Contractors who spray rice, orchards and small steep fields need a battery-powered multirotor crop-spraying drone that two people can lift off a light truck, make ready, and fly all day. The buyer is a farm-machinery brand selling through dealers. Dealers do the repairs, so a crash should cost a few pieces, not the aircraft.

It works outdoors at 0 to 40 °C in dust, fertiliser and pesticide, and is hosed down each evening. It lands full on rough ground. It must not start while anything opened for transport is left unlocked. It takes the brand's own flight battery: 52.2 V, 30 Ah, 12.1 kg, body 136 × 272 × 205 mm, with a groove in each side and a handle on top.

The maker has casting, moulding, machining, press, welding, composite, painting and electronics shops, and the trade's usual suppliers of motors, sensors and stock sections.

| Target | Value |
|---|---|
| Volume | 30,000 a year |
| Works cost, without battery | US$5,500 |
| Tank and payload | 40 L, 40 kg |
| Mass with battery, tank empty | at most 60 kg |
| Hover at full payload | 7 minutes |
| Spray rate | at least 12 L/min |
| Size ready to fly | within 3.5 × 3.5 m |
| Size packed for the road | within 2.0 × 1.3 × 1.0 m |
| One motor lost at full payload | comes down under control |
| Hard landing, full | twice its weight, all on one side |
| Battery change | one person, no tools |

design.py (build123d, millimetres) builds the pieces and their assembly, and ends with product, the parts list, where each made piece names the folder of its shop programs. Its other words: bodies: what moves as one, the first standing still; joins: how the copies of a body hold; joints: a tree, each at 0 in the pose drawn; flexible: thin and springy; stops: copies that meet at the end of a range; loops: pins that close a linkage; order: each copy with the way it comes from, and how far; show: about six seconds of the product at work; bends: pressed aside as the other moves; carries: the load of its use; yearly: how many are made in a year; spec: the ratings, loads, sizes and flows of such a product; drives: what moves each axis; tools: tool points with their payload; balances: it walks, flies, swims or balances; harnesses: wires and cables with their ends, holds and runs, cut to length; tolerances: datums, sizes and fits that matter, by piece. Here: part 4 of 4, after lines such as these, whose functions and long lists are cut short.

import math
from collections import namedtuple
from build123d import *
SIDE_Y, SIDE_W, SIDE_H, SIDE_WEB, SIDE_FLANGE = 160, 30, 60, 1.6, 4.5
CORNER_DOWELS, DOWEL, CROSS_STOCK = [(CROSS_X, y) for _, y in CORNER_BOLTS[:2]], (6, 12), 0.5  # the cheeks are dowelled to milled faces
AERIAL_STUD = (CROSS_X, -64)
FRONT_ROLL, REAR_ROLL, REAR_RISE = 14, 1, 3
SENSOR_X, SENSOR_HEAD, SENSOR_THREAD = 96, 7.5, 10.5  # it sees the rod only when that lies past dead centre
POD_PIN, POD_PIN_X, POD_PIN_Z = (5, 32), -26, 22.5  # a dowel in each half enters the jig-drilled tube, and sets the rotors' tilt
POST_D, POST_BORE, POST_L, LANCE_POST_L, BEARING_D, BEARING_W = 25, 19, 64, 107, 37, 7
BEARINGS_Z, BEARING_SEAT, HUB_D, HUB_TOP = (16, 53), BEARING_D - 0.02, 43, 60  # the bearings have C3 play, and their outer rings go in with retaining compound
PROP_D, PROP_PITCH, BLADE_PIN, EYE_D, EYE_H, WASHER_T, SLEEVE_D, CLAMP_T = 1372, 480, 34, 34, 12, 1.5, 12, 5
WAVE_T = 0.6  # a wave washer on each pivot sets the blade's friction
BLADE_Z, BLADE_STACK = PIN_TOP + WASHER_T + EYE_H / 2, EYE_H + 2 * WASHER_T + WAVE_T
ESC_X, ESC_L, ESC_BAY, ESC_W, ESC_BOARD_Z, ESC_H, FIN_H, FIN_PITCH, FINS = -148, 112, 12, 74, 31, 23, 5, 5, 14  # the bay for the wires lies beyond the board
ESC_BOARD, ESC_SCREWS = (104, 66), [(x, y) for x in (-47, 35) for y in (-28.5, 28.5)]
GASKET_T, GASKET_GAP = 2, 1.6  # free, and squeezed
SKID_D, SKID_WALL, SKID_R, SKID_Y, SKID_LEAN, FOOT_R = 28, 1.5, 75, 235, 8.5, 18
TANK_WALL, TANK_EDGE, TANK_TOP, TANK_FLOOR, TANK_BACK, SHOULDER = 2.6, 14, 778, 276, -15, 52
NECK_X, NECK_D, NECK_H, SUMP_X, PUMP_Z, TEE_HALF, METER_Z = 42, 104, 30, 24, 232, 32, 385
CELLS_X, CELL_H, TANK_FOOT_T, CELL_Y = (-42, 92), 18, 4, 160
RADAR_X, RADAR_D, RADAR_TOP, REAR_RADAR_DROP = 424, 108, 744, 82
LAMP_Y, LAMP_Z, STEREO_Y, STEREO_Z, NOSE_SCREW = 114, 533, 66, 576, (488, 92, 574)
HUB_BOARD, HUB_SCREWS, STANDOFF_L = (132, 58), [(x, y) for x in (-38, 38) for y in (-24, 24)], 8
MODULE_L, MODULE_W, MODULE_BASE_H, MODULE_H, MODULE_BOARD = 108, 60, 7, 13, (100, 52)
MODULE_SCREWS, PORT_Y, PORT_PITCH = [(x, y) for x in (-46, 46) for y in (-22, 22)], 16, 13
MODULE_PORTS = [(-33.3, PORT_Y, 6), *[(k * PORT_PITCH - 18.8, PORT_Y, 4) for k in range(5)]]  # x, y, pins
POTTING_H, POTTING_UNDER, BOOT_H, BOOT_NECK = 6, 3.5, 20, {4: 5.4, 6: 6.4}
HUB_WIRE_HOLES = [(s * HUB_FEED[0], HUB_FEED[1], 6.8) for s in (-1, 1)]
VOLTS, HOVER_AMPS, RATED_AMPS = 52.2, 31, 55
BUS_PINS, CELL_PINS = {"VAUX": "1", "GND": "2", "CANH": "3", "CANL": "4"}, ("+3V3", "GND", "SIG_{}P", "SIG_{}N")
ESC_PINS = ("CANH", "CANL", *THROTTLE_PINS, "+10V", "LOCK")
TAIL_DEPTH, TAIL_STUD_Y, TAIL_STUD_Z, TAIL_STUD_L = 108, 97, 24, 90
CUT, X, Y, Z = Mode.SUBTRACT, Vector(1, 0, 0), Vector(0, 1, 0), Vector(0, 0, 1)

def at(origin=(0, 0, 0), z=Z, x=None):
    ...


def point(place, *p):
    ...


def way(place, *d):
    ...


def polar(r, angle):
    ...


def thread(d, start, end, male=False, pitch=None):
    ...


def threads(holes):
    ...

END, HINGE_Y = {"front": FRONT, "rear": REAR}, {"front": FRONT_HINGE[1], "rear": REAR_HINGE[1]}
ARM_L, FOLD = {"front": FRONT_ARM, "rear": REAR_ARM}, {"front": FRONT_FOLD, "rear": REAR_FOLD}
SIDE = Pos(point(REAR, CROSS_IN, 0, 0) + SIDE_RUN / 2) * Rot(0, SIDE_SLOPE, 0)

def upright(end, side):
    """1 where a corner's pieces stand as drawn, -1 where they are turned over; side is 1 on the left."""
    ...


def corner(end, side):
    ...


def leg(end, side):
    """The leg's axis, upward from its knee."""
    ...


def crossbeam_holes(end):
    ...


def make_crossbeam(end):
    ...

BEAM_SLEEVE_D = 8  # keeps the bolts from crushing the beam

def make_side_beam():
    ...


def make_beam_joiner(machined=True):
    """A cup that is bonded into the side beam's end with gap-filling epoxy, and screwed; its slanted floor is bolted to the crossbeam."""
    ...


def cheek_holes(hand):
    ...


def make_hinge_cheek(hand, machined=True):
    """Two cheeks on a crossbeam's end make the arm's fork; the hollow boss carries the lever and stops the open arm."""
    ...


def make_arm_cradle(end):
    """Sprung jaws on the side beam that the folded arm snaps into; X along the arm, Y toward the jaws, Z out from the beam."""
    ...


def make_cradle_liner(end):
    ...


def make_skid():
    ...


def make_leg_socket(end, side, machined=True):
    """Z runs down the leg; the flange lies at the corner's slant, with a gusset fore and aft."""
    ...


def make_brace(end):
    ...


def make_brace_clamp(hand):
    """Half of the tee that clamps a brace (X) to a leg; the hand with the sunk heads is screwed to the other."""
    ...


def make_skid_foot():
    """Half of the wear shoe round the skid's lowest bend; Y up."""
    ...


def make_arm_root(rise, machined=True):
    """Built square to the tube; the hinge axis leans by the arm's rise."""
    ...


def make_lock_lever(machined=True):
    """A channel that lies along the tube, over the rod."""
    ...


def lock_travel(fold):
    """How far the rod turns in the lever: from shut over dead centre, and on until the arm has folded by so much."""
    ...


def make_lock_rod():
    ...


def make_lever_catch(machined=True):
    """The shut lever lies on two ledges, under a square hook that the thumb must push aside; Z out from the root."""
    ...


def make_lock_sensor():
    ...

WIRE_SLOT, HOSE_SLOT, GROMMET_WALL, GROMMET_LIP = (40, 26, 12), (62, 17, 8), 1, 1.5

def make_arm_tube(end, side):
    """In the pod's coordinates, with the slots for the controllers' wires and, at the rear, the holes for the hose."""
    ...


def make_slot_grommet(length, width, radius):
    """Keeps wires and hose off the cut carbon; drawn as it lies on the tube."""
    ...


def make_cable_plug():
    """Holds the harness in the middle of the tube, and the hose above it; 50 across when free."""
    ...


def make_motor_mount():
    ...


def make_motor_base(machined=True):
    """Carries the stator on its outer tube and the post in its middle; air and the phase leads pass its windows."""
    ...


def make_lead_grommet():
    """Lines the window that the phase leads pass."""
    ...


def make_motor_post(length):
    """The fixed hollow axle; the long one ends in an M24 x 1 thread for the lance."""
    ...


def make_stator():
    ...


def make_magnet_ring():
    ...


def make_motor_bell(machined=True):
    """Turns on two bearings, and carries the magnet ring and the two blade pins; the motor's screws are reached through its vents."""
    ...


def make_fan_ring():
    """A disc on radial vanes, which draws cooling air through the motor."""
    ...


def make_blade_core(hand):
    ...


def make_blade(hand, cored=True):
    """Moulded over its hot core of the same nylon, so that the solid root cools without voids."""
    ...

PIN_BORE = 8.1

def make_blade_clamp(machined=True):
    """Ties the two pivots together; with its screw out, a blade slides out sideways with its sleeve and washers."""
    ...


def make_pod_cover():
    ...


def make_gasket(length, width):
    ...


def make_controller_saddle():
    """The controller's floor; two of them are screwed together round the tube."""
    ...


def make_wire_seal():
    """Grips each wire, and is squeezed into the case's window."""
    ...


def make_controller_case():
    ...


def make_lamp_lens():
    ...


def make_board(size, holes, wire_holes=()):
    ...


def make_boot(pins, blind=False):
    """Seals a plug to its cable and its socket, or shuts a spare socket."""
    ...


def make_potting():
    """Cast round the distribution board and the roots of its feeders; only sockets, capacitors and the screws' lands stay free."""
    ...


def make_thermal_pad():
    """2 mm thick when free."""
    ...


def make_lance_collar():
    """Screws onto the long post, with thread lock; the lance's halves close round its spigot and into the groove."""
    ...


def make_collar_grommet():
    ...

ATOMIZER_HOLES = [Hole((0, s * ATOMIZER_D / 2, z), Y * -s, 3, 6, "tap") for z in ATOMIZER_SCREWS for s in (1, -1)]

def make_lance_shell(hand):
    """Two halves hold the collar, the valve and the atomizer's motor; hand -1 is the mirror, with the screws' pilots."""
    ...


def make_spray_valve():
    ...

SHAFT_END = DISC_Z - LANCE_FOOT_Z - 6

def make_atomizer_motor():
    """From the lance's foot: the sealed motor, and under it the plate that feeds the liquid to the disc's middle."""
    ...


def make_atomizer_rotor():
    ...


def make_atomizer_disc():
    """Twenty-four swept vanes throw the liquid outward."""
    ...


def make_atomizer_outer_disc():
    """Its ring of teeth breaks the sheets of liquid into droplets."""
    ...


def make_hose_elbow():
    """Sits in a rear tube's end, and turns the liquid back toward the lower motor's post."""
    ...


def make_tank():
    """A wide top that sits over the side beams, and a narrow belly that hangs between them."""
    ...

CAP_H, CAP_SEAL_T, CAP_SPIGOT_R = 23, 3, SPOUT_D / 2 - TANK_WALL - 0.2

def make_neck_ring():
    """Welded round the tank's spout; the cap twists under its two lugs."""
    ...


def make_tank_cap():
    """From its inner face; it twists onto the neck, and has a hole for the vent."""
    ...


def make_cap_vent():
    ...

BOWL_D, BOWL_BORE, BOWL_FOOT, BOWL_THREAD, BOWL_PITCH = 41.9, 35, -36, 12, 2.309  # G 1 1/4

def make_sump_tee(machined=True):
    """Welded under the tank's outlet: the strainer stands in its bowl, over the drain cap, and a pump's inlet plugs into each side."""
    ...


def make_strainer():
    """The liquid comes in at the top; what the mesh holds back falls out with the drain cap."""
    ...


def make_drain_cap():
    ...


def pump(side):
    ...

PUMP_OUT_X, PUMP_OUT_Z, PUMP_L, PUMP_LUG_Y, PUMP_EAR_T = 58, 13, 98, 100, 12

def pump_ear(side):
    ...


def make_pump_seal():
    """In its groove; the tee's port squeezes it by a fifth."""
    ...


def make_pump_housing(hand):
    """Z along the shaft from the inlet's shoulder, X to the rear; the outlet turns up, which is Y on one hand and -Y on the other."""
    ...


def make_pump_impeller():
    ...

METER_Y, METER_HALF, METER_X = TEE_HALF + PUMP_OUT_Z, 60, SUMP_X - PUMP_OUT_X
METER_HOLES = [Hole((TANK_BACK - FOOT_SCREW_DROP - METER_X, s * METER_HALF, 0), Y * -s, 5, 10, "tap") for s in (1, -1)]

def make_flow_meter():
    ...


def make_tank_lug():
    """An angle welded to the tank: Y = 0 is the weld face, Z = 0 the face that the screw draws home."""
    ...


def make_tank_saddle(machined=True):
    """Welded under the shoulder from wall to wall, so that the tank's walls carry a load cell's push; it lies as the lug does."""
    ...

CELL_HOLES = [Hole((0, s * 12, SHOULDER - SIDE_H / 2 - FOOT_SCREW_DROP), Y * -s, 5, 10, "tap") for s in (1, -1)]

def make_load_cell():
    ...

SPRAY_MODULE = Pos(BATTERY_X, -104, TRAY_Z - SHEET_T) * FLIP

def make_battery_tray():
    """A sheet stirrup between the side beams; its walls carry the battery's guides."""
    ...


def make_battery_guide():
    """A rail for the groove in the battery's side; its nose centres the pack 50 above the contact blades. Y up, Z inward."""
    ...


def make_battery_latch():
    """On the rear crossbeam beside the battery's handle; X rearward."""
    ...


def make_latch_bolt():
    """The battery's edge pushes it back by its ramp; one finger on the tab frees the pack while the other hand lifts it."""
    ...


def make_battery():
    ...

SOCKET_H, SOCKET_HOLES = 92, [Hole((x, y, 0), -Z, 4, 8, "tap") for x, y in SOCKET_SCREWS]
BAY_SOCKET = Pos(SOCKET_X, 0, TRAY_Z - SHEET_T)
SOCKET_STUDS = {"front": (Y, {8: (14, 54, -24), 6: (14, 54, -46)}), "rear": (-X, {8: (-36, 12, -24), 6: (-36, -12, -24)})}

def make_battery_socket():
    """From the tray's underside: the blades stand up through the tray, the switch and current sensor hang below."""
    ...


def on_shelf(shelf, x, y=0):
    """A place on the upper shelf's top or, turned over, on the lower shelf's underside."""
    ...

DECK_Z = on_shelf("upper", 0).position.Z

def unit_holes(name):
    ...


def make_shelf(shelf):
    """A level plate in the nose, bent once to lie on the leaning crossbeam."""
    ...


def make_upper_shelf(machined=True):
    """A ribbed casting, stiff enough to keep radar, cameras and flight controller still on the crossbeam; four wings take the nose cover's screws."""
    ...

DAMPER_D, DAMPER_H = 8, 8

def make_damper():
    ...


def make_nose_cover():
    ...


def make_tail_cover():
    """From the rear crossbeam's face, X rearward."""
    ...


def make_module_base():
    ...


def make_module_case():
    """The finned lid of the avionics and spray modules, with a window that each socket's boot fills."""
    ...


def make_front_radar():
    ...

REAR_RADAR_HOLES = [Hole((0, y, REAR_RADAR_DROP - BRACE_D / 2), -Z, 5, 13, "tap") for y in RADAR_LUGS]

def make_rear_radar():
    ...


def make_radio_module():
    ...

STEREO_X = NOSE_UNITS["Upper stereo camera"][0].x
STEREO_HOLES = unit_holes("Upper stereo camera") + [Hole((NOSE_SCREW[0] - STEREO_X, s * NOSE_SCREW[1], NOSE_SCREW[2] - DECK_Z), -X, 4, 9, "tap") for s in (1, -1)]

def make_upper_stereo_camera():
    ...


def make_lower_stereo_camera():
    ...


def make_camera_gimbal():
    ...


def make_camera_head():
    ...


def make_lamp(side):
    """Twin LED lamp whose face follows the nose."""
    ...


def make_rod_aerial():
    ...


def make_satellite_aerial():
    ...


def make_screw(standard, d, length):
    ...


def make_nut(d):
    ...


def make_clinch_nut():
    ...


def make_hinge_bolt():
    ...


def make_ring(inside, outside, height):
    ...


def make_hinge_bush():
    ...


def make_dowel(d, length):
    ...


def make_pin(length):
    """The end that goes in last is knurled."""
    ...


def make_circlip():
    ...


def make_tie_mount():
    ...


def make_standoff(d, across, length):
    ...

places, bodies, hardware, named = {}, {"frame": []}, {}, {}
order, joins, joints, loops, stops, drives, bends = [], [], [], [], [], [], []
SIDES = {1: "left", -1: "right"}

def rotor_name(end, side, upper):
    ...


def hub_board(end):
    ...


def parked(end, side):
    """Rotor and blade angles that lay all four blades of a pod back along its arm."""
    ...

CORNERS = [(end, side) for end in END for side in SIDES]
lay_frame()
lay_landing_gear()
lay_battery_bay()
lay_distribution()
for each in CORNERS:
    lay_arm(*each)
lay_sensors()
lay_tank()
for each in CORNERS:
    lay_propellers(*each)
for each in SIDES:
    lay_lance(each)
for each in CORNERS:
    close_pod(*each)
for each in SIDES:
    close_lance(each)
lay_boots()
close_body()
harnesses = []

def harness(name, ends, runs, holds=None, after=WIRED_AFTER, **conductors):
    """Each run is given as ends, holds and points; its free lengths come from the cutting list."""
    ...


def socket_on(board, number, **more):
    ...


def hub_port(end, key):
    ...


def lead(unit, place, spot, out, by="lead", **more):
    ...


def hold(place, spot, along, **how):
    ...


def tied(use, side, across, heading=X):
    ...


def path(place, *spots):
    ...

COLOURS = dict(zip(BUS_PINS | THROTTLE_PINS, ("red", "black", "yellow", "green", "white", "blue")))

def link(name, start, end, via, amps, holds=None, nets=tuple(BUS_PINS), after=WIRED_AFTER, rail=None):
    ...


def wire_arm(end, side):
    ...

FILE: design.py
def feeder(end, heading, fork, via, holds):
    stud, feet = SOCKET_STUDS[end]
    lugs = {net: lead("Battery socket-1", BAY_SOCKET, foot, heading, f"ring M{d}", row=list(stud)) for net, (d, foot) in zip(("plus", "minus"), feet.items())}
    harness(f"{end.title()} feeder", {**lugs, "b": socket_on(named["hub board", end], 1, out=list(way(hub_board(end), Z)))},
            [["plus", "fork"], ["minus", "fork"], {"via": ["fork", *via, "b"], "cover": "braid"}], {"fork": fork, **holds}, f"@{end} hub",
            wires=[["BAT", "plus.1", "b.1", "25 mm2 red silicone", 4 * HOVER_AMPS], ["GND", "minus.1", "b.2", "25 mm2 black silicone", 4 * HOVER_AMPS]])


def wire_body():
    world, front, rear = Location(), hub_board("front"), hub_board("rear")
    ties = {side: {use: tied(use, side, across) for use in ("tie 1", "tie 2")} for side, across in ((1, 18), (-1, 4.4))}
    feeder("front", X, hold(world, (-72, 92, 456), (0.3, 0.95, 0.1)), [(-45, 156, 496), "tie 1", "tie 2", (265, 140, 432), "nose", (376, 84, 456), (392, 40, 468)], {**ties[1], "nose": tied("feeder", 1, 18, -X)})
    feeder("rear", Vector(-0.5, 0, 0.87), hold(world, (-196, 0, 520), (0, 0, 1)), [(-196, 0, 550), "beam", (-262, 0, 548), (-290, 0, 566)], {"beam": tied("feeder", -1, 18, -X)})
    link("Trunk cable", hub_port("rear", "link 2"), hub_port("front", "link 1"), [*path(rear, (16, 12, 58), (44, -30, 42), (48, -62, 18)), (-200, -150, 560), (-120, -SIDE_Y, 558), "tie 1", "tie 2",
         (265, -140, 436), (330, -100, 436), (376, -80, 462), *path(front, (-30, 12, 56))], 0.1, ties[-1], ("GND", *ESC_PINS[:4]), "@rear hub")
    link("Battery data cable", hub_port("rear", "unit 2"), lead("Battery socket-1", BAY_SOCKET, (-32.7, 36, -16), -X), [*path(rear, (-10, -6, 56), (-24, -55, 44)), (-225, 32, 490)], 0.05, nets=("GND", "CANH", "CANL"))
    spray = [socket_on("Spray board-1", k, keyed="labelled; like sockets have like pins and volts") for k in range(1, 7)]
    below = [point(SPRAY_MODULE, x, y, 50) for x, y, _ in MODULE_PORTS]
    link("Spray module cable", hub_port("rear", "pump"), spray[0], [*path(rear, (22, -10, 50), (32, -55, 32)), (-225, -90, 470), below[0] + (-22, 0, -10)], 4, rail="VPUMP")
    shin = at(leg("rear", 1).position, leg("rear", 1).direction, -Y)
    link("Rear radar cable", hub_port("rear", "unit 1"), lead("Rear radar-1", places["Rear radar"][0], (0, 90, 28), Y), [*path(rear, (-24, -10, 48), (-38, -55, 30)), "top", "low", (-318, 170, 250), (-345, 135, 195)], 0.25,
         {k: hold(shin, (SKID_D / 2 + 2.3, 0, z), -Z, tie=named["skid", 1]) for k, z in (("top", 310), ("low", 160))})
    for side, port in ((1, 1), (-1, 2)):
        up, name = upright("rear", side), SIDES[side].title()
        link(name + " satellite aerial cable", hub_port("rear", "unit 3" if up > 0 else "link 1"), lead(named["aerial", side], corner("rear", side), (AERIAL_STUD[0] + 28.7, AERIAL_STUD[1], up * 56), X),
             [*path(rear, (up * 28, 14, 66), (up * 75, 12, 50), (up * 112, 14, 34), (up * 146, 36, 34))], 0.05)
        link(name + " pump cable", lead(f"Pump housing {SIDES[side]}-1", pump(side), (30, 0, PUMP_L - 7), X), spray[port], [(-38, side * 108, 262), "tank", (-44, -96 - 6 * port, 418), below[port] + (20, 0, -16)], 1.9,
             {"tank": hold(world, (TANK_BACK - 2.8, -72 - 10 * port, 365), Z, by="tape", on="Tank-1")}, rail="VPUMP")
        cells = {f"cell {k}": lead(named["cell", x, side], SIDE, (x - 51, side * CELL_Y, SIDE_H / 2 + 7), -X) for k, x in enumerate(CELLS_X, 1)}
        nets = [net.format(name[0]) for net in CELL_PINS]
        harness(name + " scale cable", {**cells, "a": spray[3 + port]},
                [["cell 1", "tie"], ["cell 2", *path(SIDE, (5, side * 180, 32), (-70, side * 182, 32)), "tie"],
                 ["tie", *path(SIDE, (-148, side * 176, 38), (-142, side * 202, 0)), (-85, side * 190, 530), (-75, side * 155, 470), *[(-62, 60, 455), (-62, -70, 445)] * (side > 0), below[3 + port], "a"]],
                {"tie": tied("scale", side, 5.2, -X)},
                cables=[{"kind": "4x0.08 screened cable", "d": 2.6, "from": cell, "to": "a", "cores": [[net, str(k), str(k), colour, 0.01] for k, (net, colour) in enumerate(zip(nets, ("red", "black", "green", "white")), 1)]} for cell in cells])
        link(name + " lamp cable", hub_port("front", "unit 3" if side > 0 else "unit 2"), lead(f"{name} lamp-1", world, (516, side * LAMP_Y, LAMP_Z - 15), -Z), [(420, side * 36, 498), (492, side * 104, 490)], 0.2, nets=("VAUX", "GND"), after="@upper shelf")
        harness(name + " aerial coax", {"a": lead("Radio module-1", world, (455.7, -94 + 10 * side, DECK_Z + 9), X), "b": lead(f"Rod aerial-{port}", on_shelf("lower", 410, side * 108), (-7, 0, 10), -X)},
                [["a", (476, -70 + 6 * side, 516), (455, -60 + 10 * side, 500), (385, side * 92, 480), (370, side * 118, 455), "b"]], cables=[{"kind": "coax", "d": 1.4, "from": "a", "to": "b"}])
    link("Flow meter cable", lead("Flow meter-1", world, (2 * METER_X - TANK_BACK + TANK_FOOT_T, -50, METER_Z + 16), -X), spray[3], [(-88, -80, 405), below[3]], 0.05, rail="VPUMP")
    avionics = [socket_on("Avionics board-1", k, keyed="all carry the same bus") for k in range(1, 7)]
    link("Avionics cable", hub_port("front", "link 2"), avionics[0], [(430, 30, 500), (472, 56, 516), (464, 64, 572)], 0.8, nets=tuple(COLOURS))
    link("Camera cable", avionics[1], lead("Camera gimbal-1", on_shelf("lower", 432), (0, -24, 18), -Y), [(450, 72, 582), (474, 64, 520), (436, 56, 470), (432, 50, 446)], 0.1)
    link("Lower stereo cable", avionics[2], lead("Lower stereo camera-1", on_shelf("lower", 484), (0, -23, 16), -Y), [(444, 84, 584), (472, 76, 540), (478, 72, 490), (484, 54, 446)], 0.1)
    link("Upper stereo cable", avionics[3], lead("Upper stereo camera-1", world, (STEREO_X - 6, 96, STEREO_Z), -X), [(420, 96, 580)], 0.1)
    link("Front radar cable", avionics[4], lead("Front radar-1", on_shelf("upper", RADAR_X), (*polar(40, 150), 30), (*polar(1, 150), 0)), [(376, 70, 582), (360, 48, 564)], 0.3)
    link("Radio cable", avionics[5], lead("Radio module-1", world, (365, -76, DECK_Z + 18), Z), [(358, 72, 578), (345, 30, 560), (360, -50, 558)], 0.15)
    harness("Video coax", {"a": lead("Radio module-1", world, (455.7, -94, DECK_Z + 9), X), "b": lead("Camera gimbal-1", on_shelf("lower", 432), (0, 24, 18), Y)},
            [["a", (478, -80, 516), (450, -60, 480), (433, -50, 446), "b"]], cables=[{"kind": "coax", "d": 1.8, "from": "a", "to": "b"}])

CUT_LENGTHS = {
    "Front left upper rotor leads": (130,),
    "Front left lower rotor leads": (130,),
    "Front left arm harness": (175, 410, 310, 210, 70, 145, 140, 70, 145, 140),
    "Front right upper rotor leads": (130,),
    "Front right lower rotor leads": (130,),
    "Front right arm harness": (175, 410, 310, 210, 70, 145, 140, 70, 145, 140),
    "Rear left upper rotor leads": (130,),
    "Rear left lower rotor leads": (130,),
    "Left valve leads": (85,),
    "Left pump hose": (81,),
    "Left arm hose": (300, 495, 345, 195),
    "Left post hose": (255,),
    "Left lance hose": (72,),
    "Rear left arm harness": (155, 415, 345, 210, 46, 145, 140, 46, 145, 140, 150, 460),
    "Rear right upper rotor leads": (130,),
    "Rear right lower rotor leads": (130,),
    "Right valve leads": (85,),
    "Right pump hose": (81,),
    "Right arm hose": (300, 495, 345, 195),
    "Right post hose": (255,),
    "Right lance hose": (72,),
    "Rear right arm harness": (155, 415, 345, 210, 46, 145, 140, 46, 145, 140, 150, 460),
    "Front feeder": (63, 64, 170, 155, 185, 170),
    "Rear feeder": (54, 54, 64, 185),
    "Trunk cable": (520, 155, 365),
    "Battery data cable": (260,),
    "Spray module cable": (335,),
    "Rear radar cable": (260, 155, 195),
    "Left satellite aerial cable": (240,),
    "Left pump cable": (295, 195),
    "Left scale cable": (32, 185, 545),
    "Left lamp cable": (215,),
    "Left aerial coax": (320,),
    "Right satellite aerial cable": (245,),
    "Right pump cable": (165, 180),
    "Right scale cable": (32, 185, 295),
    "Right lamp cable": (210,),
    "Right aerial coax": (240,),
    "Flow meter cable": (140,),
    "Avionics cable": (235,),
    "Camera cable": (245,),
    "Lower stereo cable": (250,),
    "Upper stereo cable": (110,),
    "Front radar cable": (125,),
    "Radio cable": (215,),
    "Video coax": (160,),
}
for each in CORNERS:
    wire_arm(*each)
wire_body()


def copies(piece, shape):
    return [place * shape for place in places[piece]]


if __name__ == "__main__":
    assembly = Compound(children=[
        *copies("Front crossbeam", make_crossbeam("front")),  # Front crossbeam
        *copies("Rear crossbeam", make_crossbeam("rear")),  # Rear crossbeam
        *copies("Side beam", make_side_beam()),  # Side beam
        *copies("Beam joiner", make_beam_joiner()),  # Beam joiner
        *copies("Hinge cheek A", make_hinge_cheek(1)),  # Hinge cheek A
        *copies("Hinge cheek B", make_hinge_cheek(-1)),  # Hinge cheek B
        *copies("Front arm cradle", make_arm_cradle("front")),  # Front arm cradle
        *copies("Rear arm cradle", make_arm_cradle("rear")),  # Rear arm cradle
        *copies("Front cradle liner", make_cradle_liner("front")),  # Front cradle liner
        *copies("Rear cradle liner", make_cradle_liner("rear")),  # Rear cradle liner
        *copies("Cheek dowel", make_dowel(*DOWEL)),  # Cheek dowel
        *copies("Pod dowel", make_dowel(*POD_PIN)),  # Pod dowel
        *copies("Skid", make_skid()),  # Skid
        *copies("Leg socket front left", make_leg_socket("front", 1)),  # Leg socket front left
        *copies("Leg socket front right", make_leg_socket("front", -1)),  # Leg socket front right
        *copies("Leg socket rear left", make_leg_socket("rear", 1)),  # Leg socket rear left
        *copies("Leg socket rear right", make_leg_socket("rear", -1)),  # Leg socket rear right
        *copies("Front brace", make_brace("front")),  # Front brace
        *copies("Rear brace", make_brace("rear")),  # Rear brace
        *copies("Brace clamp A", make_brace_clamp(1)),  # Brace clamp A
        *copies("Brace clamp B", make_brace_clamp(-1)),  # Brace clamp B
        *copies("Skid foot", make_skid_foot()),  # Skid foot
        *copies("Front arm root", make_arm_root(0)),  # Front arm root
        *copies("Rear arm root left", make_arm_root(-REAR_RISE)),  # Rear arm root left
        *copies("Rear arm root right", make_arm_root(REAR_RISE)),  # Rear arm root right
        *copies("Lock lever", make_lock_lever()),  # Lock lever
        *copies("Motor mount", make_motor_mount()),  # Motor mount
        *copies("Motor base", make_motor_base()),  # Motor base
        *copies("Motor post", make_motor_post(POST_L)),  # Motor post
        *copies("Lance post", make_motor_post(LANCE_POST_L)),  # Lance post
        *copies("Motor bell", make_motor_bell()),  # Motor bell
        *copies("Fan ring", make_fan_ring()),  # Fan ring
        *copies("Blade CCW", make_blade(1)),  # Blade CCW
        *copies("Blade CW", make_blade(-1)),  # Blade CW
        *copies("Blade core CCW", make_blade_core(1)),  # Blade core CCW
        *copies("Blade core CW", make_blade_core(-1)),  # Blade core CW
        *copies("Blade clamp", make_blade_clamp()),  # Blade clamp
        *copies("Pod cover", make_pod_cover()),  # Pod cover
        *copies("Controller saddle", make_controller_saddle()),  # Controller saddle
        *copies("Controller case", make_controller_case()),  # Controller case
        *copies("Lamp lens", make_lamp_lens()),  # Lamp lens
        *copies("Controller board", make_board(ESC_BOARD, ESC_SCREWS)),  # Controller board
        *copies("Distribution board", make_board(HUB_BOARD, HUB_SCREWS, HUB_WIRE_HOLES)),  # Distribution board
        *copies("Avionics board", make_board(MODULE_BOARD, MODULE_SCREWS)),  # Avionics board
        *copies("Spray board", make_board(MODULE_BOARD, MODULE_SCREWS)),  # Spray board
        *copies("Controller gasket", make_gasket(ESC_L + ESC_BAY, ESC_W)),  # Controller gasket
        *copies("Module gasket", make_gasket(MODULE_L, MODULE_W)),  # Module gasket
        *copies("Wire seal", make_wire_seal()),  # Wire seal
        *copies("Potting", make_potting()),  # Potting
        *copies("Plug boot 4 way", make_boot(4)),  # Plug boot 4 way
        *copies("Plug boot 6 way", make_boot(6)),  # Plug boot 6 way
        *copies("Socket cap 4 way", make_boot(4, blind=True)),  # Socket cap 4 way
        *copies("Socket cap 6 way", make_boot(6, blind=True)),  # Socket cap 6 way
        *copies("Lance collar", make_lance_collar()),  # Lance collar
        *copies("Lance shell right", make_lance_shell(1)),  # Lance shell right
        *copies("Lance shell left", make_lance_shell(-1)),  # Lance shell left
        *copies("Atomizer disc", make_atomizer_disc()),  # Atomizer disc
        *copies("Atomizer outer disc", make_atomizer_outer_disc()),  # Atomizer outer disc
        *copies("Tank", make_tank()),  # Tank
        *copies("Neck ring", make_neck_ring()),  # Neck ring
        *copies("Tank cap", make_tank_cap()),  # Tank cap
        *copies("Sump tee", make_sump_tee()),  # Sump tee
        *copies("Tank lug", make_tank_lug()),  # Tank lug
        *copies("Battery tray", make_battery_tray()),  # Battery tray
        *copies("Battery guide", make_battery_guide()),  # Battery guide
        *copies("Battery latch", make_battery_latch()),  # Battery latch
        *copies("Latch bolt", make_latch_bolt()),  # Latch bolt
        *copies("Damper", make_damper()),  # Damper
        *copies("Upper shelf", make_upper_shelf()),  # Upper shelf
        *copies("Lower shelf", make_shelf("lower")),  # Lower shelf
        *copies("Nose cover", make_nose_cover()),  # Nose cover
        *copies("Tail cover", make_tail_cover()),  # Tail cover
        *copies("Module base", make_module_base()),  # Module base
        *copies("Module case", make_module_case()),  # Module case
        *copies("Arm tube front left", make_arm_tube("front", 1)),  # Arm tube front left
        *copies("Arm tube front right", make_arm_tube("front", -1)),  # Arm tube front right
        *copies("Arm tube rear left", make_arm_tube("rear", 1)),  # Arm tube rear left
        *copies("Arm tube rear right", make_arm_tube("rear", -1)),  # Arm tube rear right
        *copies("Hinge bush", make_hinge_bush()),  # Hinge bush
        *copies("Hinge bolt", make_hinge_bolt()),  # Hinge bolt
        *copies("Hinge nut", make_nut(10)),  # Hinge nut
        *copies("Lock nut M6", make_nut(6)),  # Lock nut M6
        *copies("Lock nut M5", make_nut(5)),  # Lock nut M5
        *copies("Lock rod", make_lock_rod()),  # Lock rod
        *copies("Root pin", make_pin(20)),  # Root pin
        *copies("Lever pin", make_pin(26)),  # Lever pin
        *copies("Lever catch", make_lever_catch()),  # Lever catch
        *copies("Lock sensor", make_lock_sensor()),  # Lock sensor
        *copies("Stator", make_stator()),  # Stator
        *copies("Magnet ring", make_magnet_ring()),  # Magnet ring
        *copies("Motor bearing inner ring", make_ring(POST_D, 28.8, BEARING_W)),  # Motor bearing inner ring
        *copies("Motor bearing outer ring", make_ring(28.9, BEARING_D, BEARING_W)),  # Motor bearing outer ring
        *copies("Circlip", make_circlip()),  # Circlip
        *copies("Bearing spacer", make_ring(POST_D + 0.2, POST_D + 3, BEARINGS_Z[1] - BEARINGS_Z[0] - BEARING_W)),  # Bearing spacer
        *copies("Blade sleeve", make_ring(PIN_BORE, SLEEVE_D, BLADE_STACK)),  # Blade sleeve
        *copies("Blade washer", make_ring(SLEEVE_D + 0.1, 32, WASHER_T)),  # Blade washer
        *copies("Thermal pad", make_thermal_pad()),  # Thermal pad
        *copies("Hose elbow", make_hose_elbow()),  # Hose elbow
        *copies("Spray valve", make_spray_valve()),  # Spray valve
        *copies("Atomizer motor", make_atomizer_motor()),  # Atomizer motor
        *copies("Atomizer rotor", make_atomizer_rotor()),  # Atomizer rotor
        *copies("Pump housing left", make_pump_housing(1)),  # Pump housing left
        *copies("Pump housing right", make_pump_housing(-1)),  # Pump housing right
        *copies("Pump impeller", make_pump_impeller()),  # Pump impeller
        *copies("Pump seal", make_pump_seal()),  # Pump seal
        *copies("Tank saddle", make_tank_saddle()),  # Tank saddle
        *copies("Strainer", make_strainer()),  # Strainer
        *copies("Drain seal", make_ring(BOWL_BORE - 1, BOWL_D, GASKET_T)),  # Drain seal
        *copies("Drain cap", make_drain_cap()),  # Drain cap
        *copies("Cap seal", make_ring(2 * CAP_SPIGOT_R, NECK_D + 4, CAP_SEAL_T)),  # Cap seal
        *copies("Cap vent", make_cap_vent()),  # Cap vent
        *copies("Flow meter", make_flow_meter()),  # Flow meter
        *copies("Load cell", make_load_cell()),  # Load cell
        *copies("Battery", make_battery()),  # Battery
        *copies("Battery socket", make_battery_socket()),  # Battery socket
        *copies("Front radar", make_front_radar()),  # Front radar
        *copies("Rear radar", make_rear_radar()),  # Rear radar
        *copies("Radio module", make_radio_module()),  # Radio module
        *copies("Rod aerial", make_rod_aerial()),  # Rod aerial
        *copies("Satellite aerial", make_satellite_aerial()),  # Satellite aerial
        *copies("Upper stereo camera", make_upper_stereo_camera()),  # Upper stereo camera
        *copies("Lower stereo camera", make_lower_stereo_camera()),  # Lower stereo camera
        *copies("Camera gimbal", make_camera_gimbal()),  # Camera gimbal
        *copies("Camera head", make_camera_head()),  # Camera head
        *copies("Left lamp", make_lamp(1)),  # Left lamp
        *copies("Right lamp", make_lamp(-1)),  # Right lamp
        *copies("Wire grommet", make_slot_grommet(*WIRE_SLOT)),  # Wire grommet
        *copies("Hose grommet", make_slot_grommet(*HOSE_SLOT)),  # Hose grommet
        *copies("Collar grommet", make_collar_grommet()),  # Collar grommet
        *copies("Lead grommet", make_lead_grommet()),  # Lead grommet
        *copies("Clinch nut", make_clinch_nut()),  # Clinch nut
        *copies("Blade wave washer", make_ring(SLEEVE_D + 0.3, 22, WAVE_T)),  # Blade wave washer
        *copies("Cable plug", make_cable_plug()),  # Cable plug
        *copies("Beam sleeve", make_ring(5.3, BEAM_SLEEVE_D, SIDE_W)),  # Beam sleeve
        *copies("Tie mount", make_tie_mount()),  # Tie mount
        *copies("Board standoff", make_standoff(3, 5.5, STANDOFF_L)),  # Board standoff
        *copies("Tail standoff", make_standoff(4, 7, TAIL_STUD_L)),  # Tail standoff
        *copies("Button screw M3x6, locking patch", make_screw("ISO7380", 3, 6)),  # Button screw M3x6, locking patch
        *copies("Button screw M4x20, locking patch", make_screw("ISO7380", 4, 20)),  # Button screw M4x20, locking patch
        *copies("Button screw M4x8, locking patch", make_screw("ISO7380", 4, 8)),  # Button screw M4x8, locking patch
        *copies("Button screw M5x12, locking patch", make_screw("ISO7380", 5, 12)),  # Button screw M5x12, locking patch
        *copies("Button screw M5x45, locking patch", make_screw("ISO7380", 5, 45)),  # Button screw M5x45, locking patch
        *copies("Button screw M5x8, locking patch", make_screw("ISO7380", 5, 8)),  # Button screw M5x8, locking patch
        *copies("Button screw M8x35, locking patch", make_screw("ISO7380", 8, 35)),  # Button screw M8x35, locking patch
        *copies("Cap screw M3x16, thread lock", make_screw("ISO4762", 3, 16)),  # Cap screw M3x16, thread lock
        *copies("Cap screw M5x14, thread lock", make_screw("ISO4762", 5, 14)),  # Cap screw M5x14, thread lock
        *copies("Cap screw M5x16, thread lock", make_screw("ISO4762", 5, 16)),  # Cap screw M5x16, thread lock
        *copies("Cap screw M5x30, thread lock", make_screw("ISO4762", 5, 30)),  # Cap screw M5x30, thread lock
        *copies("Cap screw M5x45, thread lock", make_screw("ISO4762", 5, 45)),  # Cap screw M5x45, thread lock
        *copies("Cap screw M6x14, thread lock", make_screw("ISO4762", 6, 14)),  # Cap screw M6x14, thread lock
        *copies("Cap screw M6x60, thread lock", make_screw("ISO4762", 6, 60)),  # Cap screw M6x60, thread lock
        *copies("Cap screw M6x90, thread lock", make_screw("ISO4762", 6, 90)),  # Cap screw M6x90, thread lock
        *copies("Tapping screw 2.9x9.5", make_screw("TAPPING", 2.9, 9.5)),  # Tapping screw 2.9x9.5
        *copies("Tapping screw 3.5x13", make_screw("TAPPING", 3.5, 13)),  # Tapping screw 3.5x13
        *copies("Tapping screw 3.5x9.5", make_screw("TAPPING", 3.5, 9.5)),  # Tapping screw 3.5x9.5
        *copies("Tapping screw 3.5x38", make_screw("TAPPING", 3.5, 38)),  # Tapping screw 3.5x38
    ])


def made(folder, material, finish, **more):
    return {"folder": folder, "material": material, "finish": finish, **more}


def bought(name, finish, grams=None, **more):
    return {"bought": name, "finish": finish, **({"grams": grams} if grams else {}), **more}


def dowelled(holes):
    return {"features": [{"at": list(Vector(h.at) + h.along * 2), "position": 0.05} for h in holes if h.kind == "ream"]}


MOTOR = "frameless brushless outrunner motor 10033, 48 rpm/V, 52 V 4000 W, sensorless"
ATOMIZER = "sealed brushless atomizer motor with driver, valve output and feed plate, CAN, 52 V 360 W"
PUMP = "magnetic-drive impeller pump with brushless motor, driver, 20 mm plug-in inlet and mounting ear, 12 L/min, CAN, 52 V 100 W"
CAMERA = "FPV camera on tilt gimbal with motor and encoder, CAN and coaxial video out, 52 V 5 W"
LATCH = "slam latch with a 24 mm bolt and finger tab, 8 mm throw, 15 N spring inside"
ROTORS = [rotor_name(end, side, upper) for end, side in CORNERS for upper in (1, -1)]
SPRAYERS = [f"{side} {unit}" for side in SIDES.values() for unit in ("pump", "atomizer")]
PARKED = {joint: angle for each in CORNERS for joint, angle in parked(*each).items()}

product = {
    "name": "Coaxial octocopter crop-spraying drone, 40 L",
    "yearly": 30000,
    "pieces": {
        "Front crossbeam": made("front_crossbeam", "aluminium 6061-T6", "black paint"),
        "Rear crossbeam": made("rear_crossbeam", "aluminium 6061-T6", "black paint"),
        "Side beam": made("side_beam", "aluminium 6061-T6", "black paint"),
        "Beam joiner": made("beam_joiner", "aluminium A380", "aluminium"),
        "Hinge cheek A": made("hinge_cheek_a", "aluminium A380", "black paint"),
        "Hinge cheek B": made("hinge_cheek_b", "aluminium A380", "black paint"),
        "Front arm cradle": made("front_arm_cradle", "PA6-GF30", "black plastic"),
        "Rear arm cradle": made("rear_arm_cradle", "PA6-GF30", "black plastic"),
        "Skid": made("skid", "aluminium 6061-T6", "black paint"),
        "Leg socket front left": made("leg_socket_front_left", "aluminium A380", "black paint"),
        "Leg socket front right": made("leg_socket_front_right", "aluminium A380", "black paint"),
        "Leg socket rear left": made("leg_socket_rear_left", "aluminium A380", "black paint"),
        "Leg socket rear right": made("leg_socket_rear_right", "aluminium A380", "black paint"),
        "Front brace": made("front_brace", "aluminium 6061-T6", "black paint"),
        "Rear brace": made("rear_brace", "aluminium 6061-T6", "black paint"),
        "Brace clamp A": made("brace_clamp_a", "PA6-GF30", "black plastic"),
        "Brace clamp B": made("brace_clamp_b", "PA6-GF30", "black plastic"),
        "Skid foot": made("skid_foot", "PA6-GF30", "black plastic"),
        "Front arm root": made("front_arm_root", "aluminium A380", "black paint"),
        "Rear arm root left": made("rear_arm_root_left", "aluminium A380", "black paint"),
        "Rear arm root right": made("rear_arm_root_right", "aluminium A380", "black paint"),
        "Lock lever": made("lock_lever", "aluminium A380", "black paint"),
        "Lever catch": made("lever_catch", "PA6-GF30", "black plastic") | {"flexible": True},
        "Motor mount": made("motor_mount", "aluminium 6061-T6", "aluminium"),
        "Motor base": made("motor_base", "aluminium A380", "black paint"),
        "Motor post": made("motor_post", "aluminium 7075-T6", "aluminium"),
        "Lance post": made("lance_post", "aluminium 7075-T6", "aluminium"),
        "Motor bell": made("motor_bell", "aluminium A380", "black paint"),
        "Fan ring": made("fan_ring", "PA6-GF30", "black plastic"),
        "Blade CCW": made("blade_ccw", "PA6-GF30", "#b99468 plastic"),
        "Blade CW": made("blade_cw", "PA6-GF30", "#b99468 plastic"),
        "Blade core CCW": made("blade_core_ccw", "PA6-GF30", "#b99468 plastic"),
        "Blade core CW": made("blade_core_cw", "PA6-GF30", "#b99468 plastic"),
        "Blade clamp": made("blade_clamp", "aluminium A380", "black paint"),
        "Pod cover": made("pod_cover", "PP", "black plastic"),
        "Controller saddle": made("controller_saddle", "PA6-GF30", "black plastic"),
        "Controller case": made("controller_case", "aluminium A380", "black paint"),
        "Lamp lens": made("lamp_lens", "PC", "clear"),
        "Controller gasket": made("controller_gasket", "silicone", "black rubber"),
        "Module gasket": made("module_gasket", "silicone", "black rubber"),
        "Wire seal": made("wire_seal", "silicone", "black rubber"),
        "Controller board": made("controller_board", "FR4", "green paint"),
        "Distribution board": made("distribution_board", "FR4", "green paint"),
        "Avionics board": made("avionics_board", "FR4", "green paint"),
        "Spray board": made("spray_board", "FR4", "green paint"),
        "Lance collar": made("lance_collar", "aluminium 6061-T6", "black paint"),
        "Lance shell right": made("lance_shell_right", "PA6-GF30", "black plastic"),
        "Lance shell left": made("lance_shell_left", "PA6-GF30", "black plastic"),
        "Atomizer disc": made("atomizer_disc", "PA6-GF30", "black plastic"),
        "Atomizer outer disc": made("atomizer_outer_disc", "PA6-GF30", "black plastic"),
        "Tank": made("tank", "HDPE", "#e4e2de plastic"),
        "Neck ring": made("neck_ring", "HDPE", "black plastic"),
        "Tank cap": made("tank_cap", "PP", "black plastic"),
        "Sump tee": made("sump_tee", "HDPE", "black plastic") | {"threads": [thread(BOWL_D, Z * BOWL_FOOT, Z * (BOWL_FOOT + BOWL_THREAD + 3), True, BOWL_PITCH)]},
        "Tank saddle": made("tank_saddle", "HDPE", "black plastic"),
        "Tank lug": made("tank_lug", "HDPE", "black plastic"),
        "Battery tray": made("battery_tray", "aluminium 5052-H32", "black paint"),
        "Battery guide": made("battery_guide", "PA6-GF30", "black plastic"),
        "Upper shelf": made("upper_shelf", "aluminium A380", "black paint"),
        "Lower shelf": made("lower_shelf", "aluminium 5052-H32", "black paint"),
        "Nose cover": made("nose_cover", "ASA", "#6f747a plastic"),
        "Tail cover": made("tail_cover", "ASA", "#6f747a plastic"),
        "Module base": made("module_base", "PA6-GF30", "black plastic"),
        "Module case": made("module_case", "aluminium A380", "dark grey paint"),
        "Arm tube front left": bought("carbon fibre tube 50 x 46, cut and slotted", "#1c1c1e plastic", 325, material="carbon fibre"),
        "Arm tube front right": bought("carbon fibre tube 50 x 46, cut and slotted", "#1c1c1e plastic", 325, material="carbon fibre"),
        "Arm tube rear left": bought("carbon fibre tube 50 x 46, cut and slotted", "#1c1c1e plastic", 340, material="carbon fibre"),
        "Arm tube rear right": bought("carbon fibre tube 50 x 46, cut and slotted", "#1c1c1e plastic", 340, material="carbon fibre"),
        "Hinge bush": bought("flanged bronze bush 10 x 14 x 32, flange 22", "bronze", 24),
        "Hinge bolt": bought("close-tolerance hexagon bolt M10 x 90 with 18 mm of thread, A2-70", "stainless steel", 66, threads=[thread(10, (0, 0, -72), (0, 0, -90), True)]),
        "Hinge nut": bought("ISO7040 M10", "stainless steel"),
        "Lock nut M6": bought("ISO7040 M6", "stainless steel"),
        "Lock nut M5": bought("ISO7040 M5", "stainless steel"),
        "Lock rod": bought("M6 hexagon turnbuckle with two bronze-bushed rod eyes and jam nuts, 75 between centres", "stainless steel", 38),
        "Root pin": bought("hinge pin 6 x 20, one end knurled to 6.2, hardened stainless", "stainless steel", 4.4),
        "Lever pin": bought("hinge pin 6 x 26, one end knurled to 6.2, hardened stainless", "stainless steel", 5.8),
        "Lock sensor": bought("two-wire inductive proximity sensor M8 x 18, 2.5 mm range, 10 V, IP67, with leads", "stainless steel", 6, threads=[thread(8, (0, 0, 0), Z * -SENSOR_THREAD, True)]),
        "Cheek dowel": bought("dowel pin ISO 2338 6 m6 x 12, stainless", "stainless steel", 2.6),
        "Pod dowel": bought("dowel pin ISO 2338 5 m6 x 32, stainless", "stainless steel", 4.9),
        "Front cradle liner": bought("self-adhesive rubber strip 14 x 4, EPDM 70 Shore A, cut 105 long", "black rubber", 7, material="rubber EPDM"),
        "Rear cradle liner": bought("self-adhesive rubber strip 14 x 4, EPDM 70 Shore A, cut 120 long", "black rubber", 8, material="rubber EPDM"),
        "Bearing spacer": bought("aluminium spacer sleeve 25.2 x 28 x 30", "aluminium", 9.5),
        "Stator": bought(MOTOR, "copper", 760),
        "Magnet ring": bought(MOTOR, "#2b2c2f paint", 330),
        "Motor bearing inner ring": bought("BEARING 6805", "steel"),
        "Motor bearing outer ring": bought("BEARING 6805", "steel"),
        "Circlip": bought("circlip DIN 471 25 x 1.2, stainless", "stainless steel", 2),
        "Blade sleeve": bought("ground stainless spacer sleeve 8.1 x 12 x 15.6", "stainless steel", 7.5),
        "Blade washer": bought("PTFE thrust washer 12 x 32 x 1.5", "#e6d9b0 plastic", 2, material="PTFE"),
        "Thermal pad": bought("silicone thermal pad 26 x 40 x 2, 6 W/mK", "grey rubber", 4, material="silicone"),
        "Hose elbow": bought("return elbow for 10 mm hose with barbed 46 mm tube insert, PP", "light grey plastic", 22),
        "Spray valve": bought("solenoid valve 52 V 5 W, normally shut, 10 mm hose tails", "black plastic", 70),
        "Atomizer motor": bought(ATOMIZER, "black plastic", 270, threads=threads(ATOMIZER_HOLES)),
        "Atomizer rotor": bought(ATOMIZER, "stainless steel", 110, threads=[thread(4, (0, 0, SHAFT_END), (0, 0, SHAFT_END + 10))]),
        "Pump housing left": bought(PUMP, "black plastic", 400, threads=threads([pump_ear(1)])),
        "Pump housing right": bought(PUMP, "black plastic", 400, threads=threads([pump_ear(-1)])),
        "Pump impeller": bought(PUMP, "white plastic", 60),
        "Pump seal": bought("O-ring 16 x 2, FKM", "black rubber", 0.3, material="rubber FKM"),
        "Strainer": bought("strainer cartridge 28 x 80, 50 mesh stainless on a PP cage", "blue plastic", 9, material="PP"),
        "Drain seal": bought("flat seal 34 x 42 x 2, FKM", "black rubber", 2, material="rubber FKM"),
        "Drain cap": bought("ribbed blanking cap G 1 1/4, PP", "black plastic", 12, material="PP", threads=[thread(BOWL_D, Z * (BOWL_THREAD + GASKET_GAP - 1), (0, 0, 0), pitch=BOWL_PITCH)]),
        "Battery latch": bought(LATCH, "black paint", 28, material="aluminium A380"),
        "Latch bolt": bought(LATCH, "black paint", 42, material="aluminium A380"),
        "Damper": bought("anti-vibration mount 8 x 8, M3 male-female, 40 Shore A", "black rubber", 1.5, threads=[thread(3, (0, 0, 0), Z * -6, True), thread(3, Z * DAMPER_H, Z * (DAMPER_H - 5))]),
        "Cap seal": bought("flat seal 94 x 108 x 4.5, closed-cell EPDM foam", "black rubber", 2, material="foam"),
        "Cap vent": bought("snap-in umbrella breather valve 8 mm, FKM", "black rubber", 3, material="rubber FKM"),
        "Flow meter": bought("two-channel electromagnetic flow meter, CAN, 52 V 2 W", "black plastic", 190, threads=threads(METER_HOLES)),
        "Load cell": bought("beam load cell 50 kg, 1 kilohm bridge", "aluminium", 50, threads=threads(CELL_HOLES)),
        "Battery": bought("lithium flight battery 14S 52.2 V 30 Ah with BMS protection, CAN, thermistor, fuse and power button", "#26272a plastic", 12100),
        "Battery socket": bought("blade battery socket 60 V 350 A with data contacts, pre-charge switch, current sensor, stud terminals and CAN lead", "black plastic", 420, threads=threads(SOCKET_HOLES)),
        "Front radar": bought("phased-array obstacle radar, CAN, 52 V 15 W", "#8d9298 plastic", 560, threads=threads(unit_holes("Front radar"))),
        "Rear radar": bought("phased-array height and rear radar, CAN, 52 V 12 W", "#55575b plastic", 480, threads=threads(REAR_RADAR_HOLES)),
        "Radio module": bought("radio link module 2.4 and 5.8 GHz with video encoder, CAN and coaxial video in, 52 V 8 W", "dark grey paint", 130, threads=threads(unit_holes("Radio module"))),
        "Rod aerial": bought("rod antenna 2.4 and 5.8 GHz", "black plastic", 15, threads=threads(unit_holes("Rod aerial"))),
        "Satellite aerial": bought("RTK GNSS antenna with receiver, CAN, 52 V 2 W", "#8d9298 plastic", 70, threads=[thread(8, (0, 0, 0), (0, 0, -7), True)]),
        "Upper stereo camera": bought("stereo vision sensor with depth processor, 132 mm base, CAN, 52 V 4 W", "black plastic", 90, threads=threads(STEREO_HOLES)),
        "Lower stereo camera": bought("stereo vision sensor with depth processor, 80 mm base, CAN, 52 V 4 W", "black plastic", 70, threads=threads(unit_holes("Lower stereo camera"))),
        "Camera gimbal": bought(CAMERA, "#3a3c40 plastic", 110, threads=threads(unit_holes("Camera gimbal"))),
        "Camera head": bought(CAMERA, "black plastic", 40),
        "Left lamp": bought("twin LED spot lamp 52 V 10 W, left", "black plastic", 65, threads=threads(unit_holes("Left lamp"))),
        "Right lamp": bought("twin LED spot lamp 52 V 10 W, right", "black plastic", 65, threads=threads(unit_holes("Right lamp"))),
        "Wire grommet": bought("oval grommet for a 40 x 26 slot, EPDM", "black rubber", 1, material="rubber EPDM"),
        "Hose grommet": bought("oval grommet for a 62 x 17 slot, EPDM", "black rubber", 1, material="rubber EPDM"),
        "Collar grommet": bought("flanged grommet for a 19 bore, EPDM", "black rubber", 0.5, material="rubber EPDM"),
        "Lead grommet": bought("flanged grommet for a 10 x 22 window, silicone", "black rubber", 0.5, material="silicone"),
        "Potting": bought("clear two-part polyurethane potting compound, 60 Shore A", "clear", 65, material="rubber"),
        **{f"{kind} {pins} way": bought(f"adhesive-lined sealing {kind.lower()} for Micro-Fit, {pins} way", "black rubber", 0.8, material="rubber EPDM") for kind in ("Plug boot", "Socket cap") for pins in BOOT_NECK},
        "Clinch nut": bought("CLINCH M3", "stainless steel"),
        "Blade wave washer": bought("wave spring washer 12.3 x 22 x 0.3, stainless, 1.6 high free, 200 N at 0.6", "stainless steel", 0.6),
        "Cable plug": bought("two-hole grommet for 46 mm bore, EPDM foam", "black rubber", 4, material="foam"),
        "Beam sleeve": bought("aluminium spacer sleeve 5.3 x 8 x 30", "aluminium", 2),
        "Tie mount": bought("cable tie mount for an M4 screw, PA66", "black plastic", 1),
        "Board standoff": bought("hexagon spacer M3 x 8, male-female", "stainless steel", 1.5, threads=[thread(3, (0, 0, 0), (0, 0, -5), True), thread(3, (0, 0, STANDOFF_L), (0, 0, STANDOFF_L - 6))]),
        "Tail standoff": bought("hexagon spacer M4 x 90, male-female", "aluminium", 10, threads=[thread(4, (0, 0, 0), (0, 0, -5), True), thread(4, (0, 0, TAIL_STUD_L), (0, 0, TAIL_STUD_L - 8))]),
        **hardware},
    "bodies": bodies,
    "joins": joins,
    "joints": joints,
    "loops": loops,
    "stops": stops,
    "bends": bends,
    "drives": drives,
    "order": order,
    "harnesses": harnesses,
    "tolerances": {**{post: {"features": [{"at": [POST_D / 2, 0, BEARINGS_Z[0]], "size": [0, 0.013]}]} for post in ("Motor post", "Lance post")},  # k6
                   "Motor base": {"features": [{"at": [0, 0, BEARINGS_Z[0] / 2], "size": "H6"}]},
                   "Motor bell": {"features": [{"at": [0, 0, z + BEARING_W / 2], "size": "JS6"} for z in BEARINGS_Z]},
                   **{f"{end.title()} crossbeam": dowelled(crossbeam_holes(end)) for end in END},
                   "Hinge cheek A": dowelled(cheek_holes(1)), "Hinge cheek B": dowelled(cheek_holes(-1))},
    "balances": True,
    "tools": [{"on": "Tank-1", "at": [130, 0, TANK_FLOOR + 6], "payload_kg": 40}],
    "carries": [{"on": ["Tank-1"], "newtons": 400}],
    "show": [{"light": True, "seconds": 0.3},
             {"move": {**{name: 720 for name in ROTORS + SPRAYERS}, "camera tilt": -70}, "seconds": 2, "steady": True},
             {"move": {**{name: 1440 + PARKED.get(name, 0) for name in ROTORS + SPRAYERS}, "camera tilt": 0}, "seconds": 2, "steady": True},
             {"move": {name: angle for name, angle in PARKED.items() if name not in ROTORS}, "seconds": 1},
             *[{"move": {f"{end} {side} lock rod": lock_travel(FOLD[end]) for side in SIDES.values()}, "seconds": 1} for end in END]],
    "spec": {"flows": [{"of": "water", "bar": 0.05, "in": [NECK_X, 0, TANK_TOP], "out": [METER_X, side * METER_Y, PUMP_Z + 32], "bore": 5} for side in SIDES],  # the tank's head on the pumps; hoses lead on to the discs at about 2 bar
             "grams": 52000, "volts": 52.2, "watts": 13000, "run_hours": 0.117, "use": "outdoor", "rpm": 2500},
}
